Builders of small drilling rigs, work platforms and crushers need their machines to cross soft or finished ground under their own power. Few of them want to design running gear. They need a rubber-tracked undercarriage supplied as a loose left and right side unit. They weld their own cross members between the two and connect their own hydraulics.

The machines work outdoors in mud, water and broken stone. They travel slowly, stand for long periods and often turn on the spot. A stone carried into the track must not break anything. The operator must be able to re-tension the track on site with hand tools, and the running gear should need no other routine lubrication. Nothing may project past the track's edges, where it would be torn off.

| Item | Target or limit |
|---|---|
| Load carried by the pair | 7,500 kg |
| Mean ground pressure, own weight included | at most 80 kPa |
| Travel speeds, two | at least 2.5 and 4 km/h |
| Gradient, low speed | 60% |
| Turning on the spot | at a gauge of 1,400 mm |
| Parking without oil pressure | on a 30% slope |
| Yield to a trapped stone | at least 30 mm |
| One unit, length x height x width | at most 3,250 x 680 x 450 mm |
| Mass of the pair | at most 1,800 kg |
| Plain weldable inboard face, each unit | at least 1,400 x 180 mm |
| Host supply, each unit | up to 70 L/min at 294 bar |
| Host connections, each unit | two G1/2 working lines; G1/4 case drain; G1/4 speed pilot |
| Volume | 150 pairs a year |
| Production cost | at most EUR 12,000 a pair |

## Design

**What the ground asks for**

I aim at 1,500 kg for the pair itself but allow 1,600 in these sums, so 9,100 kg, or 89.3 kN, stands on the ground. On a 60% slope (31 degrees) the weight pulls back with 89.3 x 0.515 = 45.9 kN. Rolling resistance, taken as a tenth of the load on the ground, adds 7.7 kN. The tracks must therefore pull 53.6 kN together.

Ground pressure sets the track width. I count only the 1,620 mm between the outer bottom rollers. A 300 mm track then gives 92 kPa, which fails, and 350 mm gives 79 kPa with nothing in hand. A 400 mm track gives 89.3 / (2 x 0.4 x 1.62) = 69 kPa. A 450 mm track would use up the whole permitted width. I take a bought 400 mm track with 86 links at 72.5 mm pitch.

**Drive and sprocket**

The cost limit rules out developing our own gearbox for 300 units a year, so the drive is bought complete: a two-speed piston motor, 53:1 planetary gearbox, disc brake and counterbalance valve. A direct low-speed motor would need 7,840 x 2π / 29.4 MPa = 1,680 cm³ a turn instead of 45 cm³. Its brake would have to work at sprocket torque, not at one fifty-third of it.

The drive is rated at 7,840 N m, with 10,000 N m peak. The slope and the speeds together fix the tooth count:

- 25 teeth give a pull of 54.4 kN for the pair, barely the 53.6 needed.
- 21 teeth give 2.54 and 4.1 km/h, barely the speeds needed.
- 23 teeth have a pitch radius of 265.4 mm. They give 59.1 kN, and 2.8 and 4.5 km/h.

Low speed takes 45 cm³ x 53 x 27.8 rpm = 66 L/min, within the host's 70.

The sprocket is cast 42CrMo4; hardening of its teeth must still be specified. It is 36 mm wide and runs in the 44 mm between the guide horns. Its dished web brings the track's centre plane between the centres of the drive's two main bearings.

**Keeping the idler still in reverse, and letting it move for a stone**

In reverse the tight run goes round the idler, which then bears twice the track's pull: 59.1 kN at rated torque and 75.4 kN at peak. A soft spring would let the idler back off and the track jump teeth. A rigid screw adjuster would hold it, but a stone would then have to stretch the track. I preload the springs to 75.5 kN and give them 40 mm of travel, ending at 100 kN.

The space is 155 mm across, because the coils pass 9 mm above the roller flanges and 5 mm below the beam's top. One spring of 31 mm bar would stand at 1,060 MPa at the stop. Bar of 34 mm brings that down to 785 MPa, but at the same rate it needs 12 working coils. With its end coils it is about 445 mm long when solid, and at the stop only 416 mm is left. Two nested springs, of 31 and 17.5 mm bar, share the load at 790 and 855 MPa.

Their axis lies 34.5 mm above the idler's. The slide blocks take that offset between rails, and the yoke screws sit low, where the joint tends to open.

Tension comes from a grease cylinder with a 55 mm ram, filled by hand gun behind an oval cover. At the stop the grease reaches 100 kN / 2,376 mm² = 42 MPa, and the seal is rated for 50. The cylinder's rod is also the springs' tie bolt, so the preloaded pack is a safe unit before it enters the frame.

**Rollers that a stone can load singly**

Seven rollers a side carry about 6 kN each on average, but one may briefly take the whole side, 45 kN. Held by bolts alone, each end would rely on friction. An M20 at 480 N m clamps with about 141 kN, which holds 21 kN at a friction of 0.15, against 22 needed. So saddles welded inside the frame sit on the roller collars and carry the weight, and the bolts only clamp.

The shells are forged 42CrMo4. At 2,100 a year the dies pay, and one roller design serves all positions. Bronze bushes, an oil chamber and floating face seals keep them filled for life. The idler uses the same bushes and seals, which helps cost again. It is sand cast, at 300 a year.

One carrier roller, on two ball bearings behind a lip seal, holds up the top run. It sits in a trough in the beam so that the track does not have to climb above the sprocket.

**A beam open underneath**

Rollers and tensioner go in from below and from the front, so a closed box is out. A cast side frame would need large patterns and heavy machining for 300 a year. I use laser-cut, folded S355, 10 mm thick, 220 wide and 283 high. Such a deep channel does not fit our press brake, so it is made as two halves with a butt weld along the top.

With the side standing on idler and sprocket and the host's members at 550 mm either side of the middle, the moment at the trough is 23.0 kN x 1.138 m - 22.3 kN x 0.56 m = 13.7 kN m. The walls are 235 mm deep there, which gives 74 MPa nominal in the walls alone. I expect about 190 MPa at the notch corners. A single member at the middle would bring them to yield, so the buyer must be asked to keep to 550 mm. A 6 mm liner doubles the cheeks and continues rearward as the lower chord. Outside, a 15 mm plate doubles each cheek again along the idler's slot.

The drive bolts to a 25 mm plate, with its bore and seats machined after welding. A 15 mm gusset carries that plate's line forward into the beam. A welded housing encloses the motor, and its floor falls to a drain hole.

**Hoses**

Four short hoses run inside the housing from the valve block to split grommets in its front wall. They end in the studs that the host needs. Each stud can slide 9 mm either way, so the hose is not pulled tight.

**Building and servicing it**

1. Liners, saddles and rails are welded into the open halves. The plug welds are ground flush, and the fork's doubling plates are welded on over them. The halves are closed over trough, bulkhead, stiffener and gusset. The nose plate, end plate, drive plate and motor housing are welded on. The drive plate is machined, then the frame is painted.
2. The spring pack is squeezed in a press, and its nut is tightened on a shoulder and pinned.
3. The idler is bolted to the pack, and the whole unit slides in from the nose.
4. Rollers rise into their saddles. Shims of 1.5 mm fill the gap to the liners before the bolts go in; other thicknesses must be added for the frame's ±2 mm. The carrier roller is bolted to its bracket.
5. Drive, sprocket and hoses follow. The idler is drawn back 80 mm, the track is levered on, and grease tightens it.

With the track off, rollers come out downward one at a time. The tensioner comes out forward, once the ram's screw behind the bulkhead is undone.

**Check against the brief**

- Load, 7,500 kg: met on paper. The open idler fork is the weak spot. If it gave way on a slope, the track and its braking would be lost, so I allow it 355 / 1.5 = 237 MPa. With wall and liner alone I estimate 345 MPa under a 20 kN side load, close to S355's yield. The outer doubling plates raise one cheek's section modulus at the slot's edge from about 20 to 33 cm³, which leaves 345 x 20 / 33 = 209 MPa. The fork must still be load-tested, and fatigue at its welds and the notch's worked out before release.
- Ground pressure: met, 69 kPa against 80.
- Speeds: met, 2.8 and 4.5 km/h against 2.5 and 4.
- Gradient: met by the drive, 59.1 kN against 53.6, and enough up to a rolling resistance of a sixth; the ground must offer a friction of at least 0.6.
- Turning: at a friction of 0.7 over the 2,013 mm from first roller to sprocket, each track needs 0.7 x 89.3 kN x 2.013 / (4 x 1.4) = 22.5 kN, plus 4.5 kN of rolling resistance, and has 29.5. That is under a tenth in hand on a guessed friction, so not shown: the pull must be measured on soft ground, and the drive enlarged if it falls short.
- Parking: 30% needs 25.7 kN. With two friction discs I estimate 88 N m for each brake, so the pair would hold 2 x 88 x 53 / 0.265 m = 35 kN. That is enough for about 43%, so the machine could climb slopes on which it must not be parked. If oil pressure failed on the 60% slope, only the counterbalance valves would keep it from running away, and it would still creep as the motors leak. Holding it takes 45.9 kN x 0.265 m / (2 x 53) = 115 N m a brake, so I ask for the drive's rated torque, 7,840 / 53 = 148 N m. Four friction discs under the same spring give 2 x 88 = 176 N m, or 70 kN for the pair, and the drive grows no longer. At the sprocket that is 9,330 N m, within the drive's peak. Met on paper; to be tested.
- Stone: met, 40 mm against 30. At peak torque the preload has no real margin, and the track's own tension adds to the load, so the idler may move a little; whether the track then jumps teeth must be worked out before release. At the stop, the drive's bearings take about 100 kN and each run of the track 50, which their makers must confirm. Drawn fully back, its flange is only 3 mm from the first roller's, so the machine must not be driven on a slack track.
- Size: met, 2,911 x 611 x 400 mm against 3,250 x 680 x 450. The inboard cover screws end 5.6 mm inside the track's edge.
- Mass: the aim was 1,500 kg, but the pieces add up to about 1,650, of which the fork's doubling plates are 39. That puts 0.5% more on the ground than the sums above allow. Met either way, against 1,800; to be weighed.
- Inboard face: met. It is about 1,480 x 200 mm, against 1,400 x 180, above the roller bolts, behind the doubling plates and ahead of the hose studs. Under the carrier roller's notch 182 mm is left, over a length of about 70 mm, and still 180.5 if a roller washer sits 1.5 mm high. A notch 6 mm deeper would leave 176 and miss. The trough's floor is 26 mm under the carrier roller.
- Supply and connections: met, 66 L/min of 70, with the four threads as asked.
- Tensioning: met, with a hand grease gun.
- No other lubrication: met for rollers and idler, which are filled for life; missed for the drive, whose gear oil must be changed through its two plugs. The buyer must be asked whether that is acceptable.
- Mud and water: sealing isn't shown; rollers, idler and drive must be run in slurry.
- Volume: the processes suit 150 pairs; the shop's hours must still be worked out.
- Cost: not costed; quotes must be added up against the EUR 12,000 before release. The bought drive and track, the folded frame and the shared roller parts serve it.

One more open point: the track under the sprocket runs level with the rollers. That lengthens the contact, but on hard ground it puts some of the weight on the drive's bearings, 21.6 kN if the side stands on idler and sprocket. The maker must confirm that too.

design.py (build123d, millimetres) builds the pieces and their assembly, and ends with product, the parts list, where each made piece names the folder of its shop programs. Part 1 of 3:

FILE: design.py
"""Rubber-tracked undercarriage for 7.5 t: a left and a right crawler side unit.

x runs from the idler (front) to the sprocket and is 0 at the middle roller; z is up.
Within a unit, y is measured outboard from the track's centre plane.
Round pieces are built about z, plates about their middle plane.
"""
from functools import cache
from math import acos, atan2, cos, degrees, dist, pi, radians, sin, tan

from build123d import *


# ---------------------------------------------------------------- layout
LEFT, RIGHT = SIDES = (-1, 1)
UNIT_SPACING = 900                     # the loose units, centre to centre
PAYLOAD = 7500                         # kg, on the pair
TRACK_W, TRACK_PITCH, TRACK_LINKS = 400, 72.5, 86
# depths in the track, from the horn tops outward
BAR_H, INSIDE_H, EDGE_H, POCKET_H, CORD_H, OUTSIDE_H, TRACK_H = 24, 38, 44, 56, 60, 72, 100
BAR_R, HORN_GAP, HORN_SPAN, WING_SPAN, WING_W, WING_H = 18, 44, 112, 364, 44, 3
HORN_FOOT, HORN_TOP, HORN_TOP_W, HORN_PHASE = 62, 52, 24, TRACK_PITCH * 5 / 12
LUG_FOOT = [(-16, 4), (91, 4), (74, 82), (50, 112), (38, 210), (-38, 210), (-30, 106), (-36, 76)]   # along, across
LUG_DRAFT, LUG_SUNK, LUG_MIDDLE, LUG_PHASE = 15, 10, 30, 80
SPROCKET_TEETH = 23
PITCH_R = SPROCKET_TEETH * TRACK_PITCH / (2 * pi)
SPROCKET_X, SPROCKET_Z = 1203, TRACK_H - CORD_H + PITCH_R
ROLLER_D, ROLLER_XS = 120, (-810, -565, -245, 0, 245, 565, 810)
ROLLER_Z = TRACK_H + ROLLER_D / 2
CARRIER_D, CARRIER_X, CARRIER_Z = 96, 10, 441
IDLER_D, IDLER_Z = 350, 288
TENSION_TRAVEL, RECOIL_TRAVEL = 80, 40


def track_runs(idler_x):
    """Each wheel that bends the track: centre, radius at the horn tops, angles of contact, straight run after it."""
    wheels = [((SPROCKET_X, SPROCKET_Z), PITCH_R - CORD_H), ((CARRIER_X, CARRIER_Z), CARRIER_D / 2),
              ((idler_x, IDLER_Z), IDLER_D / 2), ((ROLLER_XS[0], ROLLER_Z), ROLLER_D / 2)]
    runs, on = [], -pi / 2
    for (a, ra), (b, rb) in zip(wheels, wheels[1:] + wheels[:1]):
        lean = acos((ra - rb) / dist(a, b))
        off = on + (atan2(b[1] - a[1], b[0] - a[0]) - lean - on) % (2 * pi)
        runs.append((a, ra, on, off, dist(a, b) * sin(lean)))
        on = off
    return runs


IDLER_X = -1125
for _ in range(4):                     # the idler stands where the track is taut
    IDLER_X += (sum((r + CORD_H) * (off - on) + run for _, r, on, off, run in track_runs(IDLER_X)) - TRACK_LINKS * TRACK_PITCH) / 2

# ---------------------------------------------------------------- frame
BEAM_W, BEAM_T, BEAM_BEND_R, BEAM_LOW, BEAM_TOP = 220, 10, 12, 132, 415
OUTER_Y, INNER_Y = BEAM_W / 2, BEAM_W / 2 - BEAM_T
FLAT_Y, WALL_TOP = INNER_Y - BEAM_BEND_R, BEAM_TOP - BEAM_T - BEAM_BEND_R      # where the bends begin
FIT_GAP = 0.5                          # a side, for what is welded between the walls
NOSE_X, NOSE_LOW_X, NOSE_BEND_X, NOSE_TOP_X, NOSE_Z = -1232, -1134, -1205, -1181, (245, 368)
REAR_X, REAR_LEAN, CLOSING_LOW = 892, 5, 138      # the beam's end, at the closing plate's lower edge
NOTCH_Z, NOTCH_FLOOR, NOTCH_MOUTH = 367, 70, 168      # it leaves 182 of plain wall above the roller washers
NOTCH_BEND = NOTCH_FLOOR + 2 * (WALL_TOP - NOTCH_Z)
IDLER_SLOT_W, IDLER_SLOT_END = 108, -872
ROLLER_HOLE = 22                       # ISO 273 for M20, closed, in wall and liner
# a saddle sits on a roller's collar and carries the weight; its foot and top, above the roller's axis
SADDLE_W, SADDLE_T, SADDLE_FOOT, SADDLE_TOP, SADDLE_PLAY = 104, 10, 30, 62, 0.6
GUARD_SLOT, GUARD_SLOT_XS, GUARD_SLOT_Z = (28, 16), (-1122, -1038, -954), 158
DROPS = [((-895, 333), 20, 44), ((-950, 272), 18, 40), ((-1020, 233), 14, 32)]   # plug weld windows: centre, radius, length
DROP_ANGLE, DROP_TIP_R = 135, 4
OVAL_AT, OVAL_SIZE, OVAL_SCREW_PITCH, COVER_T, COVER_HOLE = (-388, 306), (200, 110), 172, 3, 9
ACCESS_AT, ACCESS_SIZE = (OVAL_AT[0], 321), (154, 66)   # the grease valve travels along it
TAG_AT, TAG_SIZE, TAG_CORNER_X, TAG_T, RIVET_PITCH, RIVET_HOLE = (732, 323), (122, 74), 52, 1, 106, 4.1
NOSE_PLATE_XS, NOSE_PLATE_W, NOSE_PLATE_TAIL_W, NOSE_PLATE_T = (-1140, -745, -695), 172, 64, 15
LINER_T = 6
LINER_Y = INNER_Y - LINER_T
# outside, a plate doubles the cheek along the idler's slot; it covers the plug welds, and passes the first roller's washer by 20
FORK_PLATE_T, FORK_PLATE_OUTLINE = 15, [(-1158, 184), (-850, 184), (-760, 274), (-760, 338), (-800, 378), (-1202, 378), (-1218, 362), (-1218, 250)]
# the liner doubles the cheek to well behind the idler's slot; its tail carries rail and saddles, and is the beam's lower chord under the carrier's notch
LINER_OUTLINE = [(-1172, 200), (-930, 200), (-880, BEAM_LOW), (874, BEAM_LOW), (874, 232), (-290, 232), (-315, 256), (-640, 256), (-762, 378), (-1202, 378), (-1218, 362), (-1218, 250)]
RAIL_SIZE, GUIDE_RAIL_W, RAIL_XS, CRADLE_XS, RAIL_PLAY = 16, 12, (-1210, -790), (-1195, -325), 0.75   # the spring passes between the guide rails
BULKHEAD_T, BULKHEAD_LOW, BULKHEAD_HOLE, CORNER_CLIP = 25, 250, 30, 16
STIFFENER_T, STIFFENER_LOW, STIFFENER_HOLE, STIFFENER_X = 8, 250, 90, 400
TROUGH_T, SHEET_BEND_R, TROUGH_TOP = 6, 8, BEAM_TOP - 3.5
BRACKET_T, BRACKET_Y, BRACKET_W, BRACKET_TOP_W, BRACKET_ZS, BRACKET_BORE = 20, -76, 148, 90, (455, 485), 35
CLOSING_T, CLOSING_PROUD = 16, 8       # it stands out of the beam by the fillet weld's leg
ARCH_W, ARCH_TOP = 76, 234             # an arch in it clears the last roller's flange by 20, and lets dirt out
GUSSET_T, GUSSET_LOW, GUSSET_KNEE_X, GUSSET_NOSE_Z = 15, 240, 740, 340   # it carries the drive plate on into the beam
DRIVE_PLATE_T, DRIVE_FACE_Y = 25, -50
DRIVE_SEAT_D, DRIVE_SEAT_DEPTH = 276, 2      # faced after welding, for the drive's flange and for its screws
DRIVE_PLATE_Y, DRIVE_GRIP = DRIVE_FACE_Y + DRIVE_SEAT_DEPTH - DRIVE_PLATE_T / 2, DRIVE_PLATE_T - 2 * DRIVE_SEAT_DEPTH
HOUSING_FLATS, ROOF_KINK_X, ROOF_FRONT_Z, HOUSING_Y, BAND_T = 320, 1030, 405, -187, 6
RIM_T, RIM_W, COVER_INSET, COVER_SCREW_INSET = 10, 25, 4, 15
RIM_WEB_X, RIM_WEB_R = 1040, 40        # ahead of this the rim is solid, and closes the box against steering loads
DRAIN_D, DRAIN_AT, FLOOR_FALL = 12, 60, 5      # the housing's floor falls forward to a drain hole
BAND_W = DRIVE_PLATE_Y - DRIVE_PLATE_T / 2 - HOUSING_Y - RIM_T
# hose lines: port height on the drive, grommet height on the frame, thread (G1/2 working, G1/4 drain and pilot)
G12, G14 = dict(d=21, pitch=1.814, af=27, hole=34, hose=20, ferrule=25), dict(d=13.2, pitch=1.337, af=19, hole=24, hose=13, ferrule=18)
LINES = [(-32, -24, G12), (32, 24, G12), (-84, -72, G14), (84, 72, G14)]   # an open spanner has a free radius of 34 or more at each nut
PORT_Y, PORT_X, GROMMET_Y, FITTING_HEX, FITTING_THREAD, HOSE_END_L = -160, -10, -146, 10, 14, 46
GROMMET_LIP, HOSE_FLOAT, RUBBER_SQUEEZE = (2.5, 3), 9, 0.3      # a hose's free end slides so far each way in its grommet
FERRULE_L = CLOSING_T + 2 * (GROMMET_LIP[1] + HOSE_FLOAT)

# ---------------------------------------------------------------- wheels
PRESS, BEARING_PRESS, BEARING_SLIP, RUN = 0.05, 0.02, 0.01, 0.08      # on the diameter
JOURNAL_PLAY = RUN + PRESS             # a bush closes by its press fit
JOURNAL_D, BUSH_D, BUSH_L, BUSH_FLANGE_D, BUSH_FLANGE_T, OIL_GROOVE = 45, 55, 29, 68, 3, (4, 1)
SHAFT_D = JOURNAL_D - JOURNAL_PLAY
HUB_Y, BUSH_SEAT_Y, FLANGE_BORE, END_PLAY = 55, 41, 70, 0.3
CHAMBER_D, CHAMBER_Y = 80, BUSH_SEAT_Y - BUSH_L      # it holds 80 cm3 of oil between the bushes
# a DF floating face seal: two equal rings, each pressed by a rubber ring in a plain bore of its own
SEAL_BORE, SEAL_D, RECESS_D, SEAL_W, SEAL_SQUEEZE, SEAL_RING = 58.5, 73, 82.5, 22.5, 1, (63, 9, 3)      # ring: sleeve diameter, length, flange
THRUST_Y, RECESS_Y = BUSH_SEAT_Y + BUSH_FLANGE_T + END_PLAY, 44.5
SEAL_FACE_Y, SEAL_CUP_Y = RECESS_Y + SEAL_W / 2, RECESS_Y + SEAL_W
NOSE_D, COLLAR_D, COLLAR_GAP, COLLAR_WALL, COLLAR_WAIST_D, COLLAR_FLANGE_D = SEAL_BORE - 1, 92, 1.5, 6, 62, 100
COLLAR_Y = SEAL_CUP_Y + COLLAR_WALL
ROLLER_SPIGOT_D, IDLER_SPIGOT_D, SPIGOT_ROOT_R = 30, 36, 1
# A roller is 185 over its collars and goes up between liners 188 +-2 apart, with 1.5 clear a side as drawn.
# Two shims fill that
SHIM_T, SHIM_D, COLLAR_FLANGE_T = 1.5, COLLAR_FLANGE_D - 1, 10
ROLLER_FACE_Y = LINER_Y - SHIM_T
ROLLER_SHOULDER_Y, ROLLER_END_Y = ROLLER_FACE_Y - COLLAR_WALL, ROLLER_FACE_Y - 0.5
FLANGE_FOOT_Y, FLANGE_TIP_Y, ROLLER_FLANGE_D = 21, 18, 152      # 16 into the 24 between the horns
BOLT_D, BOLT_L, BOLT_TAP_DEPTH, BOLT_DRILL_DEPTH, WASHER = 20, 55, 37, 45, (21, 50, 6)   # DIN 6340 washer
BOLT_RELIEF = (21, ROLLER_END_Y - ROLLER_SHOULDER_Y)      # the bolt stretches freely in the spigot
PLUG_D, PLUG_L, PLUG_TAP_DEPTH, OIL_HOLE_D, OIL_CROSS_D = 10, 10, 13, 8.5, 5
IDLER_FLANGE_D, IDLER_RIM_Y, IDLER_RIM_D, IDLER_HUB_D, IDLER_WEB_T = 382, 50, 314, 112, 18
IDLER_HOLES, IDLER_HOLE_D, IDLER_HOLE_CIRCLE, IDLER_HOLE_PHASE = 6, 60, 214, 25
IDLER_LAND, CAST_FILLET, CAST_DRAFT = 5, 6, 3
CLAMP_HOLE, IDLER_CLAMP_R, SPROCKET_CLAMP_R, PLATE_CLAMP_R = 6.5, 135, 212, 152   # these hold the castings and the drive plate on the mill
BLOCK_H, BLOCK_T, BLOCK_FRONT, BLOCK_REAR, BLOCK_LEAD = 80, 20, 60, 212, 4
BLOCK_Y = COLLAR_Y + BLOCK_T / 2
IDLER_END_Y = BLOCK_Y + BLOCK_T / 2 - 1
SET_SCREW_L, SET_SPOT_D, SET_SPOT_R = 40, 11, 15      # the screw's tip stands in a spot in the shaft
YOKE_SCREW_D, YOKE_SCREW_L, YOKE_SCREW_ZS, YOKE_TAP_DEPTH, YOKE_DRILL_DEPTH = 10, 45, (-26, 2), 19, 24   # low down, against the springs' offset
CARRIER_TREAD_YS, CARRIER_WAIST_D, CARRIER_BOSS_D, CARRIER_ENDS = (22, 52), 80, 74, (-58, 78)
CAP_T, CAP_BOSS = 14, (32, 2)
BEARING_6205, CARRIER_BEARING_Y, CIRCLIP = (25, 52, 15), 28, (23.9, 32, 1.2)
CARRIER_LIP_D, CARRIER_SEAL_T, CARRIER_SEAL_Y, CARRIER_LEAD = 35, 7, -53, (32, 4)      # the land's lead-in: diameter, length
CARRIER_FOOT_D, CARRIER_FOOT_T = 51, 12      # it enters the shell, as a labyrinth before the seal
SPROCKET_D, SPROCKET_W, TOOTH_GAP_R, TOOTH_FLANK = 516, 36, 22, 30
ROOT_R = PITCH_R - CORD_H + BAR_H
HUB_FACE_Y, SPROCKET_FLANGE_T, DISH_RS, DISH_UNDER_RS = 32, 16, (153, 196), (147, 186, 190)

# ---------------------------------------------------------------- tensioner
# The ram stands on the bulkhead. Grease drives the cylinder forward, and with it the preloaded springs, the yoke and the idler.
# In reverse the idler bears twice the track's pull: 59.1 kN at the rated torque, 75.4 kN at the peak.
# Two nested hot-coiled springs (G = 78.5 GPa) give 75.5 kN as fitted, so the drive doesn't move them and all the travel is left for a stone.
# At the stop they give 100 kN, at 790 and 855 MPa (static, EN 13906-1), and the grease stands at 425 bar.
SPRING_D, SPRING_WIRE, SPRING_COILS, SPRING_FITTED, SPRING_FREE = 155, 31, 10.25, 456, 577      # 464 N/mm
INNER_SPRING_D, INNER_SPRING_WIRE, INNER_SPRING_COILS, INNER_SPRING_FREE = 87.5, 17.5, 17, 523      # 158 N/mm
YOKE_T, YOKE_H, YOKE_BORE = 30, BLOCK_H - 4, 93
SPRING_Z = BEAM_TOP - BEAM_T - 5 - SPRING_D / 2      # the coils pass 5 under the beam's top and 9 over the rollers' flanges
RAM_D, RAM_GAP, RAM_LEAD, BORE_D, BORE_DEPTH = 55, 5, (2, 6), 55.3, 170
RAM_L, RAM_SPIGOT_D, RAM_SPIGOT_L = RAM_GAP + BORE_DEPTH, 28, BULKHEAD_T + 0.5      # the ram floats in the bulkhead, and follows the cylinder
RAM_SCREW_D, RAM_SCREW_L, RAM_TAP_DEPTH, RAM_DRILL_DEPTH, RAM_WASHER = 12, 20, 20, 24, (13, 37, 3)      # DIN 9021 washer
WIPER_GROOVE, SEAL_GROOVE, WEAR_GROOVE = MOUTH_GROOVES = (3, 5, RAM_D + 8), (13, 8, RAM_D + 10), (26, 10, RAM_D + 3)      # from the cylinder's mouth, width, diameter
CYLINDER_D, CYLINDER_BODY_L, MOUTH_D = 82, 200, RAM_D + 3
PORT_AT, PASSAGE_D, PORT_HOLE_D, PORT_TAP_DEPTH, PORT_DRILL_DEPTH = 186, 17, 6, 17, 20
VALVE_D, VALVE_PITCH, VALVE_THREAD_L, VALVE_NECK, VALVE_HEX = 16, 1.5, 16, 18, (19, 16)
DOWEL_D, DOWEL_L, DOWEL_R, DOWEL_DEPTH, DOWEL_HOLE = 6, 24, 30.5, 14, 6.5      # in the rear seat; it keeps the valve facing the cover
ROD_D, SHANK_D, TAIL_D, TAIL_PITCH, TAIL_THREAD_L, CENTRE_HOLE = 46, 36, 30, 2, 35, (6, 2)      # the rod guides the inner spring
NUT_AF, NUT_T, NUT_CROWN, NUT_SLOT, LOCK_PIN = 46, 24, (42, 33), 7, (6, 40)      # DIN 935 M30 x 2, ISO 8752 pin
SEAT_D, SEAT_T, SEAT_BORE, SEAT_FOOT_H, SEAT_HUB_D, CENTRING_T = 148, 15, 46.6, 32, 91, 10      # the rear seat is a plate, which rides on the cradle rails
CUP_BORE, CUP_DEPTH, CUP_FLOOR, CUP_FLANGE, CUP_GUIDE_D = 68, 28, 18, (104, 5), 36.5      # the front seat is a cup in the yoke, in which the tie nut runs
CUP_END = CUP_DEPTH + CUP_FLOOR
INNER_SPRING_FITTED = SPRING_FITTED - CUP_END - CENTRING_T
YOKE_X = IDLER_X + BLOCK_REAR
SPRING_X = YOKE_X + YOKE_T
SEAT_X = SPRING_X + SPRING_FITTED
CYLINDER_X = SEAT_X + SEAT_T + CYLINDER_BODY_L
BULKHEAD_X = CYLINDER_X + TENSION_TRAVEL + RAM_GAP
NUT_AT = CYLINDER_BODY_L + SEAT_T + SPRING_FITTED - CUP_DEPTH      # the nut is tightened on the shank's shoulder, which sets the preload
STOP_AT, LOCK_PIN_AT, CYLINDER_L = NUT_AT - CUP_FLOOR - RECOIL_TRAVEL, NUT_AT + NUT_T + NUT_SLOT / 2, NUT_AT + TAIL_THREAD_L

# ---------------------------------------------------------------- travel drive (bought)
FRAME_PILOT, FRAME_CIRCLE, FRAME_SCREW_D, FRAME_SCREW_HOLE = 210, 244, 16, 17.5
HUB_PILOT, HUB_CIRCLE, HUB_SCREW_D, HUB_SCREW_HOLE, DRIVE_SCREWS = 230, 262, 14, 15.5, 12
DRIVE_FLANGE_T, DRUM_D, DRUM_YS, DRUM_LIP_D = 20, 220, (62, 149), 172
DRUM_PLUGS, DRUM_DIMPLES, DRUM_DIMPLE = [(0, 0), (48, -48)], [(-43, -43), (43, 43)], (40, 2)
SNAP_RING, SNAP_RING_GAP, SNAP_RING_Y, COVER_SEAT_Y = (166, 178, 3), 10, DRUM_YS[1] - 5, DRUM_YS[1] - 14
MODULE, RING_TEETH, SUN_TEETH, GEAR_SHIFT, BACKLASH, PLANETS = 2.25, 80, (10, 16), 0.4, 0.2, 3
PLANET_TEETH = [(RING_TEETH - z) // 2 for z in SUN_TEETH]
PLANET_RS = [MODULE * (RING_TEETH + z) / 4 for z in SUN_TEETH]
GEAR_YS, PIN_D, NEEDLE_D = ((112.5, 130.5), (68.5, 100.5)), 24, 32
CARRIER_RATIO = -RING_TEETH / SUN_TEETH[1]
MOTOR_RATIO = CARRIER_RATIO - (1 - CARRIER_RATIO) * RING_TEETH / SUN_TEETH[0]      # -53
MAIN_BEARING, MAIN_BEARING_YS, SHAFT_BEARING_YS = (130, 175, 18), (-16, 28), (-117, 20)   # the track's plane lies between the main bearings
HUB_SEAL, HUB_SEAL_Y = (158, 180, 12.5), DRIVE_FACE_Y + DRIVE_FLANGE_T + 0.5      # bore, outside and width of a half; its face
NUT_YS, NUT_D, NUT_SCREW_D = (MAIN_BEARING_YS[1] + MAIN_BEARING[2], 55), 150, 5
CARRIER_SPLINE_TEETH, CARRIER_SPLINE_BORE, CARRIER_SPLINE_YS = 44, 62, (42, 56)
PIN_CLIP, PIN_CLIP_GAP, PIN_END = (22.9, 38, 1.2), 0.3, 2.8
PISTONS, PISTON_D, PISTON_CIRCLE, PISTON_L, SWASH_ANGLE, SWASH_Y = 9, 17, 68, 62, 18, -6   # 45 cm3
DRUM_SCREWS, BLOCK_SCREWS = [(99, 45 * k) for k in range(8)], [(83, angle) for angle in (-155, -110, -20, 20, 110, 155)]   # M8: radius, angle
DRUM_DOWELS, DRUM_DOWEL = [(101, 45 * (k + 0.5)) for k in range(8)], (10, 24)      # they carry the torque: 160 MPa of shear at the peak
VALVE_BODY_T, PORT_RIB = 52, (28, 196)      # the rib carries the ports, and passes the frame's pilot bore
DISC_D, DISC_EARS, DISC_EAR_D = 128, 9, 8
BARREL_D, BARREL_YS, MOTOR_BACK_Y, BRAKE_Y, DISC_T, SPLINE_TEETH = 94, (-100, -45), -105, -49.2, 2.2, 12


# ================================================================ helpers
def chamfered(points):
    """A closed outline; a third number at a corner is its chamfer."""
    out = []
    for before, p, after in zip(points[-1:] + points[:-1], points, points[1:] + points[:1]):
        if len(p) == 2:
            out.append(p)
        else:
            out += [tuple(a + (b - a) * p[2] / dist(p[:2], q[:2]) for a, b in zip(p[:2], q)) for q in (before, after)]
    return out


def outline(points, rounds=()):
    """A face through the points; rounds: (corner, radius) pairs."""
    with BuildSketch() as sketch:
        Polygon(*chamfered(list(points)), align=None)
        for corner, radius in rounds:
            fillet(sketch.vertices().sort_by_distance(corner[:2])[0], radius)
    return sketch.sketch


def section(points, rounds=()):
    """Half the section of a round piece, as (radius, z)."""
    return Plane.XZ * outline(points, rounds)


def both_ends(half):
    """An outline that is the same at both ends, from the half above z = 0."""
    return half + [(r, -z, *chamfer) for r, z, *chamfer in half[::-1] if z]


def ring(bore, outside, z0, z1):
    return [(bore / 2, z0), (outside / 2, z0), (outside / 2, z1), (bore / 2, z1)]


def inset(points, by, closed=True):
    """An anticlockwise outline, moved inward."""
    ways = [(Vector(*b) - Vector(*a)).normalized() for a, b in zip(points, points[1:] + points[:1])]
    out = []
    for k, p in enumerate(points):
        a, b = ways[k - 1 if closed or k else 0], ways[k if closed or k < len(points) - 1 else k - 1]
        shift = Vector(-a.Y - b.Y, a.X + b.X) * (by / (1 + a.dot(b)))
        out.append((p[0] + shift.X, p[1] + shift.Y))
    return out


def bent_strip(outside, t):
    """The section of a sheet that is bent to the left along its outer face."""
    inside = inset(outside, t, closed=False)
    return outline(outside + inside[::-1], [(p, SHEET_BEND_R + t) for p in outside[1:-1]] + [(p, SHEET_BEND_R) for p in inside[1:-1]])


def polar(r, angle):
    return r * cos(radians(angle)), r * sin(radians(angle))


def bolt_circle(d):
    return [polar(d / 2, 360 * (k + 0.5) / DRIVE_SCREWS) for k in range(DRIVE_SCREWS)]


def drilled(d, start, depth, way=-1):
    """The section of a hole along z with the drill's point."""
    end = start + way * depth
    return section([(0, start), (d / 2, start), (d / 2, end), (0, end + way * d / 2 * tan(radians(20)))])


def hexagon(af):
    with BuildSketch() as sketch:
        RegularPolygon(af / 2, 6, major_radius=False)
    return sketch.sketch


def rear_x(z, behind=0):
    """The leaning rear end of the beam at height z."""
    return REAR_X - (z - CLOSING_LOW) * tan(radians(REAR_LEAN)) + behind / cos(radians(REAR_LEAN))


# ================================================================ frame
def wall_sketch(outer):
    """A side wall of the beam up to the bend, as (x, z). The outer one has the opening for the grease gun."""
    with BuildSketch() as wall:
        Polygon((NOSE_LOW_X, BEAM_LOW), (rear_x(BEAM_LOW), BEAM_LOW), (rear_x(WALL_TOP - 8), WALL_TOP - 8), (rear_x(BEAM_TOP), WALL_TOP),
                (CARRIER_X + NOTCH_BEND / 2, WALL_TOP), (CARRIER_X + NOTCH_FLOOR / 2, NOTCH_Z),
                (CARRIER_X - NOTCH_FLOOR / 2, NOTCH_Z), (CARRIER_X - NOTCH_BEND / 2, WALL_TOP),
                (NOSE_BEND_X, WALL_TOP), (NOSE_X, NOSE_Z[1]), (NOSE_X, NOSE_Z[0]), align=None)
        fillet([v for v in wall.vertices() if abs(v.Y - NOTCH_Z) < 0.1], SHEET_BEND_R)      # the notch follows the trough's bends
        with Locations(*[(x, ROLLER_Z) for x in ROLLER_XS]):
            Circle(ROLLER_HOLE / 2, mode=Mode.SUBTRACT)
        with Locations(*[(x, GUARD_SLOT_Z) for x in GUARD_SLOT_XS]):
            SlotOverall(*GUARD_SLOT, rotation=90, mode=Mode.SUBTRACT)
        for centre, radius, length in DROPS:
            with Locations(Location(centre, DROP_ANGLE)):
                add(drop_sketch(radius, length), mode=Mode.SUBTRACT)
        if outer:
            with Locations(ACCESS_AT):
                SlotOverall(*ACCESS_SIZE, mode=Mode.SUBTRACT)
    return wall.sketch


def drop_sketch(radius, length):
    lean = degrees(acos((radius - DROP_TIP_R) / length))
    big, small = polar(radius, lean), Vector(*polar(DROP_TIP_R, lean)) + (length, 0)
    with BuildSketch() as drop:
        with BuildLine():
            ThreePointArc(big, (-radius, 0), (big[0], -big[1]))
            Line((big[0], -big[1]), (small.X, -small.Y))
            ThreePointArc((small.X, -small.Y), (length + DROP_TIP_R, 0), small)
            Line(small, big)
        make_face()
    return drop.sketch


def idler_slot():
    with BuildSketch() as slot:
        with Locations((NOSE_X, 0)):
            SlotOverall(2 * (IDLER_SLOT_END - NOSE_X), IDLER_SLOT_W)
    return slot.sketch


def top_sketch():
    """Half of the beam's top, up to the bend, as (x, y)."""
    with BuildSketch() as top:
        with Locations((NOSE_TOP_X, 0)):
            Rectangle(rear_x(BEAM_TOP) - NOSE_TOP_X, FLAT_Y, align=Align.MIN)
        with Locations((CARRIER_X, 0)):
            Rectangle(NOTCH_MOUTH, BEAM_W, mode=Mode.SUBTRACT)
        add(idler_slot(), mode=Mode.SUBTRACT)
    return top.sketch


# the two lengths of each bend: their ends at the wall, and at the top
BEND_SPANS = [((NOSE_BEND_X, CARRIER_X - NOTCH_BEND / 2), (NOSE_TOP_X, CARRIER_X - NOTCH_MOUTH / 2)),
              ((CARRIER_X + NOTCH_BEND / 2, rear_x(BEAM_TOP)), (CARRIER_X + NOTCH_MOUTH / 2, rear_x(BEAM_TOP)))]
OVAL_SCREWS = [(OVAL_AT[0] + k * OVAL_SCREW_PITCH / 2, OVAL_AT[1]) for k in (-1, 1)]
RIVETS = [(TAG_AT[0] + k * RIVET_PITCH / 2, TAG_AT[1]) for k in (-1, 1)]


def beam_bend(at_wall, at_top):
    """One length of the bend on the +y side; its ends wind round with the sheet."""
    with BuildPart() as bend:
        for angle in range(-15, 106, 15):
            x0, x1 = (a + (b - a) * angle / 90 for a, b in zip(at_wall, at_top))
            with BuildSketch(Plane((0, FLAT_Y, WALL_TOP), (1, 0, 0), (0, -sin(radians(angle)), cos(radians(angle))))):
                with Locations((x0, BEAM_BEND_R - 2)):
                    Rectangle(x1 - x0, BEAM_T + 4, align=Align.MIN)
        loft()
        with BuildSketch(Plane((0, FLAT_Y, WALL_TOP), (0, 1, 0), (1, 0, 0))):
            Circle(BEAM_BEND_R + BEAM_T)
            Circle(BEAM_BEND_R, mode=Mode.SUBTRACT)
            Rectangle(BEAM_W, BEAM_W, align=Align.MIN, mode=Mode.INTERSECT)
        extrude(amount=-NOSE_X, both=True, mode=Mode.INTERSECT)
    return bend.part


def beam_half(outer):
    """A wall and half of the top, on the +y side. The channel is too deep for the brake: its halves are butt-welded."""
    bends = [beam_bend(*span) for span in BEND_SPANS]
    with BuildPart() as half:
        extrude(Plane.XY.offset(BEAM_TOP) * top_sketch(), BEAM_T, dir=(0, 0, -1))
        add(bends)
        extrude(Plane.XZ.offset(-INNER_Y) * wall_sketch(outer), BEAM_T, dir=(0, 1, 0))
        if outer:
            with BuildSketch(Plane.XZ.offset(-OUTER_Y)):
                with Locations(*OVAL_SCREWS):
                    Circle(8 / 2)      # M8
                with Locations(*RIVETS):
                    Circle(RIVET_HOLE / 2)
            extrude(amount=BEAM_T, mode=Mode.SUBTRACT)
    return half.part


def make_right_outer_beam():
    return beam_half(True)


def make_right_inner_beam():
    return mirror(beam_half(False), Plane.XZ)


def make_left_outer_beam():
    return mirror(beam_half(True), Plane.XZ)


def make_left_inner_beam():
    return beam_half(False)


def make_nose_plate():
    front, shoulder, tail = NOSE_PLATE_XS
    with BuildPart() as plate:
        with BuildSketch():
            Polygon((front, -NOSE_PLATE_W / 2), (shoulder, -NOSE_PLATE_W / 2), (tail, -NOSE_PLATE_TAIL_W / 2),
                    (tail, NOSE_PLATE_TAIL_W / 2), (shoulder, NOSE_PLATE_W / 2), (front, NOSE_PLATE_W / 2), align=None)
            add(idler_slot(), mode=Mode.SUBTRACT)
        extrude(amount=NOSE_PLATE_T / 2, both=True)
    return plate.part


def make_cheek_liner():
    with BuildPart() as liner:
        extrude(outline(LINER_OUTLINE), LINER_T / 2, both=True)
        with Locations(*[(x, ROLLER_Z) for x in ROLLER_XS]):
            Hole(ROLLER_HOLE / 2)
    return liner.part


def make_fork_plate():
    with BuildPart() as plate:
        extrude(outline(FORK_PLATE_OUTLINE), FORK_PLATE_T / 2, both=True)
    return plate.part


def make_roller_saddle():
    """About the roller's axis; its crown bears on the collar's flange, and its flanks lead the roller to the bolt holes."""
    with BuildPart() as saddle:
        with BuildSketch():
            with Locations((0, (SADDLE_FOOT + SADDLE_TOP) / 2)):
                RectangleRounded(SADDLE_W, SADDLE_TOP - SADDLE_FOOT, 4)
            with Locations((0, -SADDLE_PLAY / 2)):
                Circle((COLLAR_FLANGE_D + SADDLE_PLAY) / 2, mode=Mode.SUBTRACT)
        extrude(amount=SADDLE_T / 2, both=True)
    return saddle.part


def rail_bar(width, start, end):
    with BuildPart() as rail:
        with BuildSketch(Plane.YZ):
            Rectangle(width, RAIL_SIZE)
        extrude(amount=end - start)
    return rail.part


def make_guide_rail():
    return rail_bar(GUIDE_RAIL_W, *RAIL_XS)


def make_cradle_rail():
    """The lower rail: the slide block runs on it, and behind that the rear spring seat."""
    return rail_bar(RAIL_SIZE, *CRADLE_XS)


def web_outline(low):
    """A plate across the inside of the beam, as (y, z), clipped to clear the bends."""
    half, top = INNER_Y - FIT_GAP, BEAM_TOP - BEAM_T
    return outline([(-half, low), (half, low), (half, top, CORNER_CLIP), (-half, top, CORNER_CLIP)])


def make_bulkhead():
    with BuildPart() as plate:
        extrude(web_outline(BULKHEAD_LOW), BULKHEAD_T / 2, both=True)
        with Locations((0, SPRING_Z)):
            Hole(BULKHEAD_HOLE / 2)
    return plate.part


def make_stiffener():
    with BuildPart() as plate:
        extrude(web_outline(STIFFENER_LOW), STIFFENER_T / 2, both=True)
        with Locations((0, (STIFFENER_LOW + BEAM_TOP - BEAM_T) / 2)):
            Hole(STIFFENER_HOLE / 2)
    return plate.part


def make_drive_gusset():
    front, top = STIFFENER_X + STIFFENER_T / 2, BEAM_TOP - BEAM_T
    with BuildPart() as gusset:
        extrude(outline([(front, GUSSET_NOSE_Z), (GUSSET_KNEE_X, GUSSET_LOW), (rear_x(GUSSET_LOW), GUSSET_LOW), (rear_x(top), top, 8), (front, top, 8)]), GUSSET_T / 2, both=True)
    return gusset.part


TROUGH_RISE = TROUGH_TOP - NOTCH_Z
TROUGH_FACE = [(-NOTCH_FLOOR / 2 - TROUGH_RISE, TROUGH_RISE), (-NOTCH_FLOOR / 2, 0), (NOTCH_FLOOR / 2, 0), (NOTCH_FLOOR / 2 + TROUGH_RISE, TROUGH_RISE)]
TROUGH_UNDERSIDE = inset(TROUGH_FACE, -TROUGH_T, closed=False)
TROUGH_CLIP = (30, 13)                 # along the flank, across; it clears the bends


def make_trough():
    """It spaces the beam's halves, which are closed on it."""
    along, across = TROUGH_CLIP
    with BuildPart() as trough:
        extrude(bent_strip(TROUGH_UNDERSIDE, TROUGH_T), INNER_Y, both=True)
        for tip, way in ((TROUGH_FACE[0], -1), (TROUGH_FACE[-1], 1)):
            with BuildSketch(Plane((*tip, 0), (way, 1, 0), (-way, 1, 0))):
                for k in (-1, 1):
                    add(outline([(-along, k * INNER_Y), (0, k * INNER_Y), (0, k * (INNER_Y - across))]))
            extrude(amount=2 * TROUGH_T, both=True, mode=Mode.SUBTRACT)
    return trough.part


def make_carrier_bracket():
    floor, shoulder, top = (z - CARRIER_Z for z in (NOTCH_Z, *BRACKET_ZS))
    half = [(NOTCH_FLOOR / 2, floor), (BRACKET_W / 2, floor + (BRACKET_W - NOTCH_FLOOR) / 2), (BRACKET_W / 2, shoulder), (BRACKET_TOP_W / 2, top)]
    points = half + [(-x, z) for x, z in half[::-1]]
    with BuildPart() as bracket:
        extrude(outline(points, [(points[0], 2 * SHEET_BEND_R), (points[-1], 2 * SHEET_BEND_R)]), BRACKET_T / 2, both=True)
        Hole(BRACKET_BORE / 2)
    return bracket.part


def up_the_rear(z):
    """Height z as a distance up the leaning closing plate."""
    return (z - CLOSING_LOW) / cos(radians(REAR_LEAN))


def make_closing_plate():
    edge, top = OUTER_Y + CLOSING_PROUD, up_the_rear(BEAM_TOP) + CLOSING_PROUD
    with BuildPart() as plate:
        with BuildSketch():
            add(outline([(HOUSING_Y, 0), (edge, 0), (edge, top), (HOUSING_Y, top)], [((edge, top), BEAM_BEND_R + BEAM_T + CLOSING_PROUD)]))
            SlotOverall(2 * up_the_rear(ARCH_TOP), ARCH_W, rotation=90, mode=Mode.SUBTRACT)
        extrude(amount=CLOSING_T / 2, both=True)
        for _, rise, size in LINES:
            with Locations((GROMMET_Y, up_the_rear(SPROCKET_Z + rise))):
                Hole(size["hole"] / 2)
    return plate.part


def housing_outline():
    """The motor housing from the side, about the drive's axis, from its lower front corner round to the upper one."""
    flat, facet = HOUSING_FLATS / 2, HOUSING_FLATS / 2 * tan(radians(22.5))
    front = lambda z: (rear_x(SPROCKET_Z + z, CLOSING_T) - SPROCKET_X, z)
    return [front(-flat - FLOOR_FALL), (facet, -flat), (flat, -facet), (flat, facet), (facet, flat), (ROOF_KINK_X - SPROCKET_X, flat), front(ROOF_FRONT_Z - SPROCKET_Z)]


HOUSING = housing_outline()
FLOOR_WAY = (Vector(*HOUSING[1]) - Vector(*HOUSING[0])).normalized()
COVER_SCREWS = [p for k, p in enumerate(inset(HOUSING, COVER_SCREW_INSET)) if k not in (2, 3)]      # none on the rear flat


def housing_sketch(by=0):
    points = inset(HOUSING, by)
    return outline(points, [(p, max(SHEET_BEND_R + BAND_T - by, SHEET_BEND_R)) for p in (points if by else points[1:-1])])


PLATE_CLAMPS = [polar(PLATE_CLAMP_R, k * angle) for angle in (22.5, 112.5, 157.5) for k in (-1, 1)]


def make_drive_plate():
    face, seat = DRIVE_PLATE_T / 2, DRIVE_GRIP / 2
    with BuildPart() as plate:
        extrude(housing_sketch(), face, both=True)
        revolve(section(both_ends([(0, face), (DRIVE_SEAT_D / 2, face), (DRIVE_SEAT_D / 2, seat), (FRAME_PILOT / 2, seat, 1)])), mode=Mode.SUBTRACT)
        with Locations(*bolt_circle(FRAME_CIRCLE)):
            Hole(FRAME_SCREW_HOLE / 2)
        with Locations(*PLATE_CLAMPS):
            Hole(CLAMP_HOLE / 2)
    return plate.part


def make_housing_band():
    """Both its ends are welded to the closing plate."""
    with BuildPart() as band:
        extrude(bent_strip(HOUSING, BAND_T), BAND_W / 2, both=True)
        with Locations(Plane(Vector(*HOUSING[0]) + FLOOR_WAY * DRAIN_AT, z_dir=(FLOOR_WAY.Y, -FLOOR_WAY.X, 0))):
            Hole(DRAIN_D / 2, BAND_T)
    return band.part


def make_housing_rim():
    rear = inset(HOUSING, RIM_W)[1:5]
    front = [(RIM_WEB_X - SPROCKET_X, z) for _, z in (rear[-1], rear[0])]
    opening = outline(rear + front, [(p, SHEET_BEND_R) for p in rear] + [(p, RIM_WEB_R) for p in front])
    with BuildPart() as rim:
        extrude(housing_sketch(), RIM_T / 2, both=True)
        extrude(opening, RIM_T, both=True, mode=Mode.SUBTRACT)
        with Locations(*COVER_SCREWS):
            Hole(8 / 2)                # M8
    return rim.part


def make_motor_cover():
    with BuildPart() as cover:
        extrude(housing_sketch(COVER_INSET), COVER_T / 2, both=True)
        with Locations(*COVER_SCREWS):
            Hole(COVER_HOLE / 2)
    return cover.part


def make_oval_cover():
    with BuildPart() as cover:
        with BuildSketch():
            SlotOverall(*OVAL_SIZE)
        extrude(amount=COVER_T / 2, both=True)
        with GridLocations(OVAL_SCREW_PITCH, 0, 2, 1):
            Hole(COVER_HOLE / 2)
    return cover.part


def make_data_plate():
    x, y = TAG_CORNER_X, TAG_SIZE[1] / 2
    with BuildPart() as plate:
        with BuildSketch():
            with BuildLine():
                for k in (-1, 1):
                    Line((-k * x, -k * y), (k * x, -k * y))
                    ThreePointArc((k * x, -k * y), (k * TAG_SIZE[0] / 2, 0), (k * x, k * y))
            make_face()
        extrude(amount=TAG_T / 2, both=True)
        with GridLocations(RIVET_PITCH, 0, 2, 1):
            Hole(RIVET_HOLE / 2)
    return plate.part


# ================================================================ rollers and idler
# the bore of a roller or idler hub, from its middle outward: oil chamber, bush seat, room for the bush's flange, seal recess
HUB_BORE = [(CHAMBER_D / 2, CHAMBER_Y), (BUSH_D / 2, CHAMBER_Y), (BUSH_D / 2, BUSH_SEAT_Y, 1), (FLANGE_BORE / 2, BUSH_SEAT_Y),
            (FLANGE_BORE / 2, RECESS_Y), (RECESS_D / 2, RECESS_Y), (RECESS_D / 2, HUB_Y, 1)]
ROLLER_OUTSIDE = [(ROLLER_D / 2, HUB_Y, 2), (ROLLER_D / 2, FLANGE_FOOT_Y), (ROLLER_FLANGE_D / 2, FLANGE_TIP_Y, 1.5)]


def make_roller_shell():
    with BuildPart() as shell:
        revolve(section(both_ends(HUB_BORE + ROLLER_OUTSIDE)))
    return shell.part


BUSH = [(JOURNAL_D / 2, -BUSH_L, 1), ((BUSH_D + PRESS) / 2, -BUSH_L, 1), ((BUSH_D + PRESS) / 2, 0), (BUSH_FLANGE_D / 2, 0),
        (BUSH_FLANGE_D / 2, BUSH_FLANGE_T, 0.5), (JOURNAL_D / 2, BUSH_FLANGE_T, 0.5)]


def make_bush():
    """Two grooves lead the oil along the bore and across the thrust face to the seal."""
    width, depth = OIL_GROOVE
    with BuildPart() as bush:
        revolve(section(BUSH))
        with BuildSketch():
            Rectangle(JOURNAL_D + 3 * depth, width)
        extrude(amount=BUSH_L, both=True, mode=Mode.SUBTRACT)
        with BuildSketch(Plane.XY.offset(BUSH_FLANGE_T)):
            Rectangle(BUSH_FLANGE_D, width)
        extrude(amount=-depth, mode=Mode.SUBTRACT)
    return bush.part


def shaft_outside(spigot, shoulder, end):
    """Half of a roller's or idler's shaft: one diameter under bushes and collars, then the spigot."""
    return [(0, end), (spigot / 2, end, 1), (spigot / 2, shoulder), (SHAFT_D / 2, shoulder, 1)]


ROLLER_SHAFT = shaft_outside(ROLLER_SPIGOT_D, ROLLER_SHOULDER_Y, ROLLER_END_Y)
IDLER_SHAFT = shaft_outside(IDLER_SPIGOT_D - RUN, SEAL_CUP_Y, IDLER_END_Y)


def shaft_section(half):
    r, y = half[2]
    return section(both_ends(half), [((r, k * y), SPIGOT_ROOT_R) for k in (-1, 1)])


def make_roller_shaft():
    with BuildPart() as shaft:
        revolve(shaft_section(ROLLER_SHAFT))
        for way in (-1, 1):            # M20 in each end
            for d, depth in (BOLT_RELIEF, (BOLT_D, BOLT_TAP_DEPTH), (BOLT_D - 2.5, BOLT_DRILL_DEPTH)):
                revolve(drilled(d, -way * ROLLER_END_Y, depth, way), mode=Mode.SUBTRACT)
        revolve(drilled(PLUG_D, ROLLER_END_Y, BOLT_DRILL_DEPTH + 2 + PLUG_TAP_DEPTH), mode=Mode.SUBTRACT)
        revolve(drilled(OIL_HOLE_D, ROLLER_END_Y, ROLLER_END_Y + OIL_CROSS_D), mode=Mode.SUBTRACT)
        with Locations(Plane.YZ.offset(JOURNAL_D / 2)):
            Hole(OIL_CROSS_D / 2, JOURNAL_D / 2)
    return shaft.part


def make_idler_shaft():
    """The set screws' spots keep the oil hole upright, where the track's pull doesn't bend the shaft."""
    with BuildPart() as shaft:
        revolve(shaft_section(IDLER_SHAFT))
        revolve(drilled(PLUG_D, IDLER_END_Y, PLUG_TAP_DEPTH), mode=Mode.SUBTRACT)
        revolve(drilled(OIL_HOLE_D, IDLER_END_Y, IDLER_END_Y + OIL_CROSS_D), mode=Mode.SUBTRACT)
        with Locations(Plane.XZ.offset(JOURNAL_D / 2)):
            Hole(OIL_CROSS_D / 2, JOURNAL_D / 2)
        with BuildSketch(Plane.YZ.offset(-SET_SPOT_R)):
            with GridLocations(0, 2 * BLOCK_Y, 1, 2):
                Circle(SET_SPOT_D / 2)
        extrude(amount=-SET_SPOT_R, mode=Mode.SUBTRACT)
    return shaft.part


# a collar: thrust nose and seal cup toward the wheel, and a cap that bottoms on the shaft's shoulder
COLLAR_BORE, COLLAR_FACE_Y = SHAFT_D - PRESS, HUB_Y + COLLAR_GAP
COLLAR_NOSE = [(COLLAR_BORE / 2, THRUST_Y, 0.5), (NOSE_D / 2, THRUST_Y, 0.5)]
COLLAR_CUP = [(NOSE_D / 2, SEAL_CUP_Y), (RECESS_D / 2, SEAL_CUP_Y), (RECESS_D / 2, COLLAR_FACE_Y, 1)]
COLLAR_RIM = [(COLLAR_D / 2, COLLAR_FACE_Y, 0.5), (COLLAR_D / 2, COLLAR_Y, 1)]
WAIST_END_Y = ROLLER_FACE_Y - COLLAR_FLANGE_T
COLLAR_WAIST = [(COLLAR_WAIST_D / 2, COLLAR_Y), (COLLAR_WAIST_D / 2, WAIST_END_Y), (COLLAR_FLANGE_D / 2, WAIST_END_Y, 0.5), (COLLAR_FLANGE_D / 2, ROLLER_FACE_Y, 1.5)]


def collar_cap(spigot, shoulder):
    r = spigot / 2 + 0.25
    return [(r, shoulder + COLLAR_WALL, 0.5), (r, shoulder, SPIGOT_ROOT_R), (COLLAR_BORE / 2, shoulder)]


ROLLER_COLLAR_BACK, IDLER_COLLAR_BACK = COLLAR_WAIST + collar_cap(ROLLER_SPIGOT_D, ROLLER_SHOULDER_Y), collar_cap(IDLER_SPIGOT_D, SEAL_CUP_Y)


def make_roller_collar():
    with BuildPart() as collar:
        revolve(section(COLLAR_NOSE + COLLAR_CUP + COLLAR_RIM + ROLLER_COLLAR_BACK))
    return collar.part


def make_idler_collar():
    with BuildPart() as collar:
        revolve(section(COLLAR_NOSE + COLLAR_CUP + COLLAR_RIM + IDLER_COLLAR_BACK))
    return collar.part


def make_roller_shim():
    """Pushed up into the saddle, it stands in line with the bolt, which then keeps it."""
    return make_ring(ROLLER_HOLE, SHIM_D, -SHIM_T / 2, SHIM_T / 2)


def make_seal_half():
    """Its lapped face lies at z = 0."""
    sleeve, length, flange = SEAL_RING
    with BuildPart() as half:
        revolve(section([(SEAL_BORE / 2, 0.5), (SEAL_D / 2 - 2.5, 0), (SEAL_D / 2, 0), (SEAL_D / 2, flange), (sleeve / 2, flange), (sleeve / 2, length), (SEAL_BORE / 2, length)]))
    return half.part


def make_seal_rubber():
    """It stands like a dished spring between the ring and the corner of its bore."""
    (sleeve, _, flange), wall, floor, seat = SEAL_RING, RECESS_D / 2 + SEAL_SQUEEZE, SEAL_W / 2 + SEAL_SQUEEZE, 4
    with BuildPart() as rubber:
        revolve(section([(sleeve / 2, flange), (sleeve / 2 + seat, flange), (wall, floor - seat), (wall, floor), (wall - seat, floor), (sleeve / 2, flange + seat)]))
    return rubber.part


IDLER_WEB = [(IDLER_HUB_D / 2, HUB_Y), (IDLER_HUB_D / 2 + 5, IDLER_WEB_T / 2), (IDLER_RIM_D / 2 - 5, IDLER_WEB_T / 2), (IDLER_RIM_D / 2, IDLER_RIM_Y)]
IDLER_FLANGE = [(IDLER_D / 2 + IDLER_LAND, FLANGE_FOOT_Y), (IDLER_FLANGE_D / 2 - 1, FLANGE_TIP_Y - 2), (IDLER_FLANGE_D / 2, 0)]
IDLER_FILLETS = [((r, k * z), CAST_FILLET) for r, z in IDLER_WEB[1:3] for k in (-1, 1)] + [((IDLER_FLANGE[1][0], k * IDLER_FLANGE[1][1]), 4) for k in (-1, 1)]
TREAD_FILLET = 1


def idler_web_hole():
    """A cast hole in the web, drafted from both sides."""
    with BuildPart() as hole:
        revolve(section(both_ends([(0, IDLER_WEB_T), (IDLER_HOLE_D / 2 + IDLER_WEB_T * tan(radians(CAST_DRAFT)), IDLER_WEB_T), (IDLER_HOLE_D / 2, 0)])))
    return hole.part


IDLER_CLAMPS = [polar(IDLER_CLAMP_R, IDLER_HOLE_PHASE + 360 * (k + 0.5) / IDLER_HOLES) for k in range(IDLER_HOLES)]


def make_idler_wheel():
    hole, fillets = idler_web_hole(), IDLER_FILLETS + [((IDLER_D / 2, k * FLANGE_FOOT_Y), TREAD_FILLET) for k in (-1, 1)]
    with BuildPart() as wheel:
        revolve(section(both_ends(HUB_BORE + IDLER_WEB + [(IDLER_D / 2, IDLER_RIM_Y), (IDLER_D / 2, FLANGE_FOOT_Y)] + IDLER_FLANGE), fillets))
        with PolarLocations(IDLER_HOLE_CIRCLE / 2, IDLER_HOLES, IDLER_HOLE_PHASE):
            add(hole, mode=Mode.SUBTRACT)
        with Locations(*IDLER_CLAMPS):
            Hole(CLAMP_HOLE / 2)
    return wheel.part


BLOCK_OUTLINE = [(x, k * BLOCK_H / 2, BLOCK_LEAD) for x, k in ((-BLOCK_FRONT, -1), (BLOCK_REAR, -1), (BLOCK_REAR, 1), (-BLOCK_FRONT, 1))]


def make_slide_block():
    with BuildPart() as block:
        extrude(outline(BLOCK_OUTLINE), BLOCK_T / 2, both=True)
        Hole(IDLER_SPIGOT_D / 2)
        with Locations(Plane((-BLOCK_FRONT, 0, 0), z_dir=(-1, 0, 0))):
            Hole(PLUG_D / 2, BLOCK_FRONT)      # M10 set screw
        for z in YOKE_SCREW_ZS:
            at = Plane((BLOCK_REAR, z, 0), (0, 1, 0), (1, 0, 0))
            for d, depth in ((YOKE_SCREW_D, YOKE_TAP_DEPTH), (YOKE_SCREW_D - 1.5, YOKE_DRILL_DEPTH)):
                revolve(at * drilled(d, 0, depth), Axis(at.origin, at.z_dir), mode=Mode.SUBTRACT)
    return block.part


YOKE_SCREWS = [(k * BLOCK_Y, z) for k in (-1, 1) for z in YOKE_SCREW_ZS]
YOKE_HOLE = 11


def make_yoke():
    """The outer spring bears on its rear face."""
    end, half, rise = BLOCK_Y + BLOCK_T / 2 - 1, YOKE_H / 2, SPRING_Z - IDLER_Z
    with BuildPart() as yoke:
        with BuildSketch():
            with Locations((0, rise)):
                Circle(SPRING_D / 2)
            Rectangle(2 * end, 2 * half)
        extrude(amount=YOKE_T / 2, both=True)
        with Locations((0, rise)):
            Hole(YOKE_BORE / 2)
        with Locations(*YOKE_SCREWS):
            Hole(YOKE_HOLE / 2)
    return yoke.part


def carrier_outside():
    (inner, outer), (start, end), tread, boss = CARRIER_TREAD_YS, CARRIER_ENDS, CARRIER_D / 2, CARRIER_BOSS_D / 2
    waist = inner - (CARRIER_D - CARRIER_WAIST_D)
    return [(boss, start, 1), (boss, -outer, 1), (tread, -outer, 2), (tread, -inner), (CARRIER_WAIST_D / 2, -waist),
            (CARRIER_WAIST_D / 2, waist), (tread, inner), (tread, outer, 2), (boss, outer, 1), (boss, end, 3)]


CARRIER_SEAT_R, CARRIER_RIB_R = (BEARING_6205[1] - BEARING_PRESS) / 2, BEARING_6205[1] / 2 - 3
CARRIER_SHELL = carrier_outside() + [(CARRIER_SEAT_R, CARRIER_ENDS[1], 1), (CARRIER_SEAT_R, CARRIER_BEARING_Y), (CARRIER_RIB_R, CARRIER_BEARING_Y),
                                     (CARRIER_RIB_R, -CARRIER_BEARING_Y), (CARRIER_SEAT_R, -CARRIER_BEARING_Y), (CARRIER_SEAT_R, CARRIER_ENDS[0], 1)]


def make_carrier_shell():
    with BuildPart() as shell:
        revolve(section(CARRIER_SHELL))
    return shell.part


BRACKET_FACE_Y, CARRIER_SPAN_Y = BRACKET_Y + BRACKET_T / 2, CARRIER_BEARING_Y + BEARING_6205[2]

CARRIER_SHAFT_YS = (BRACKET_Y - BRACKET_T / 2 + 1, CARRIER_SPAN_Y + 6)
CARRIER_JOURNAL_R = (BEARING_6205[0] - BEARING_SLIP) / 2
CARRIER_SHAFT = [(0, CARRIER_SHAFT_YS[0]), ((BRACKET_BORE - RUN) / 2, CARRIER_SHAFT_YS[0], 1), ((BRACKET_BORE - RUN) / 2, BRACKET_FACE_Y - 2),
                 (BRACKET_BORE / 2 - 0.6, BRACKET_FACE_Y - 2), (BRACKET_BORE / 2 - 0.6, BRACKET_FACE_Y), (CARRIER_FOOT_D / 2, BRACKET_FACE_Y, 0.5),
                 (CARRIER_FOOT_D / 2, BRACKET_FACE_Y + CARRIER_FOOT_T, 0.5), (CARRIER_LIP_D / 2, BRACKET_FACE_Y + CARRIER_FOOT_T),
                 (CARRIER_LIP_D / 2, -CARRIER_SPAN_Y - CARRIER_LEAD[1]), (CARRIER_LEAD[0] / 2, -CARRIER_SPAN_Y), (CARRIER_JOURNAL_R, -CARRIER_SPAN_Y), (CARRIER_JOURNAL_R, CARRIER_SPAN_Y),
                 (CIRCLIP[0] / 2, CARRIER_SPAN_Y), (CIRCLIP[0] / 2, CARRIER_SPAN_Y + 1.3), (CARRIER_JOURNAL_R, CARRIER_SPAN_Y + 1.3),
                 (CARRIER_JOURNAL_R, CARRIER_SHAFT_YS[1], 1), (0, CARRIER_SHAFT_YS[1])]
CARRIER_BOLT_L, CARRIER_TAP_DEPTH, CARRIER_DRILL_DEPTH = 30, 27, 33


def make_carrier_shaft():
    with BuildPart() as shaft:
        revolve(section(CARRIER_SHAFT))
        revolve(drilled(BOLT_D, CARRIER_SHAFT_YS[0], CARRIER_TAP_DEPTH, 1), mode=Mode.SUBTRACT)
        revolve(drilled(BOLT_D - 2.5, CARRIER_SHAFT_YS[0], CARRIER_DRILL_DEPTH, 1), mode=Mode.SUBTRACT)
    return shaft.part


CARRIER_CAP = [(PLUG_D / 2, 0), (CARRIER_SEAT_R + PRESS / 2, 0, 1), (CARRIER_SEAT_R + PRESS / 2, CAP_T - CAP_BOSS[1], 1),
               (CAP_BOSS[0] / 2, CAP_T - CAP_BOSS[1]), (CAP_BOSS[0] / 2, CAP_T, 0.5), (PLUG_D / 2, CAP_T)]


def make_carrier_cap():
    with BuildPart() as cap:
        revolve(section(CARRIER_CAP))
    return cap.part


def make_lip_seal():
    """DIN 3760 AS, with a dust lip; its rubber coat and its lips are drawn as they stand before fitting."""
    back, lip, coat = CARRIER_SEAL_Y, CARRIER_LIP_D / 2 - 0.5, BEARING_6205[1] / 2 + 0.1
    front = back + CARRIER_SEAL_T
    with BuildPart() as seal:
        revolve(section([(lip + 0.3, back), (coat, back, 0.4), (coat, front, 0.6), (coat - 2.5, front), (coat - 2.5, back + 2), (lip + 3.5, back + 2), (lip + 3, front - 1),
                         (lip + 1, front - 1), (lip, front - 2.2), (lip + 1.5, back + 1.8)]))
    return seal.part


# ================================================================ sprocket
DISH_TOP = HUB_FACE_Y + SPROCKET_FLANGE_T
SPROCKET_RIM = [(DISH_RS[1], SPROCKET_W / 2), (SPROCKET_D / 2 - 1, SPROCKET_W / 2 - 2), (SPROCKET_D / 2, 0), (SPROCKET_D / 2 - 1, 2 - SPROCKET_W / 2),
                (DISH_UNDER_RS[2], -SPROCKET_W / 2), (DISH_UNDER_RS[1], 0)]
SPROCKET_FILLETS = [(SPROCKET_RIM[0], 15), (SPROCKET_RIM[4], 4), (SPROCKET_RIM[5], 15)]
SPROCKET_CLAMPS = [polar(SPROCKET_CLAMP_R, 60 * k) for k in range(6)]


def tooth_gap():
    """The pocket for one drive bar, at -y; it widens from the parting to both faces."""
    with BuildPart() as gap:
        for z in (-SPROCKET_W, 0, SPROCKET_W):
            r = TOOTH_GAP_R + abs(z) * tan(radians(2))
            (x, y), (dx, dy) = polar(r, TOOTH_FLANK), polar(TOOTH_GAP_R + 6, TOOTH_FLANK - 90)
            with BuildSketch(Plane((0, -ROOT_R - TOOTH_GAP_R, z))):
                with BuildLine():
                    ThreePointArc((x, y), (0, r), (-x, y))
                    Polyline((-x, y), (-x - dx, y + dy), (x + dx, y + dy), (x, y))
                make_face()
        loft(ruled=True)
    return gap.part


def make_sprocket():
    gap = tooth_gap()
    with BuildPart() as sprocket:
        revolve(section([(HUB_PILOT / 2, HUB_FACE_Y, 1), (HUB_PILOT / 2, DISH_TOP), (DISH_RS[0], DISH_TOP), *SPROCKET_RIM, (DISH_UNDER_RS[0], HUB_FACE_Y)], SPROCKET_FILLETS))
        with PolarLocations(0, SPROCKET_TEETH):
            add(gap, mode=Mode.SUBTRACT)
        with Locations(*bolt_circle(HUB_CIRCLE)):
            Hole(HUB_SCREW_HOLE / 2, 2 * DISH_TOP)
        with Locations(*SPROCKET_CLAMPS):
            Hole(CLAMP_HOLE / 2)
    return sprocket.part


# ================================================================ tensioner
RAM_R = (RAM_D - RUN) / 2
RAM = [(0, -RAM_SPIGOT_L), (RAM_SPIGOT_D / 2, -RAM_SPIGOT_L, 4), (RAM_SPIGOT_D / 2, 0), (RAM_R, 0, 1), (RAM_R, RAM_L - RAM_LEAD[1]), (RAM_R - RAM_LEAD[0], RAM_L), (0, RAM_L)]


def make_ram():
    """Wiper, seal and wear ring all run on its chrome."""
    with BuildPart() as ram:
        revolve(section(RAM))
        for d, depth in ((RAM_SCREW_D, RAM_TAP_DEPTH), (RAM_SCREW_D - 1.8, RAM_DRILL_DEPTH)):
            revolve(drilled(d, -RAM_SPIGOT_L, depth, 1), mode=Mode.SUBTRACT)
    return ram.part
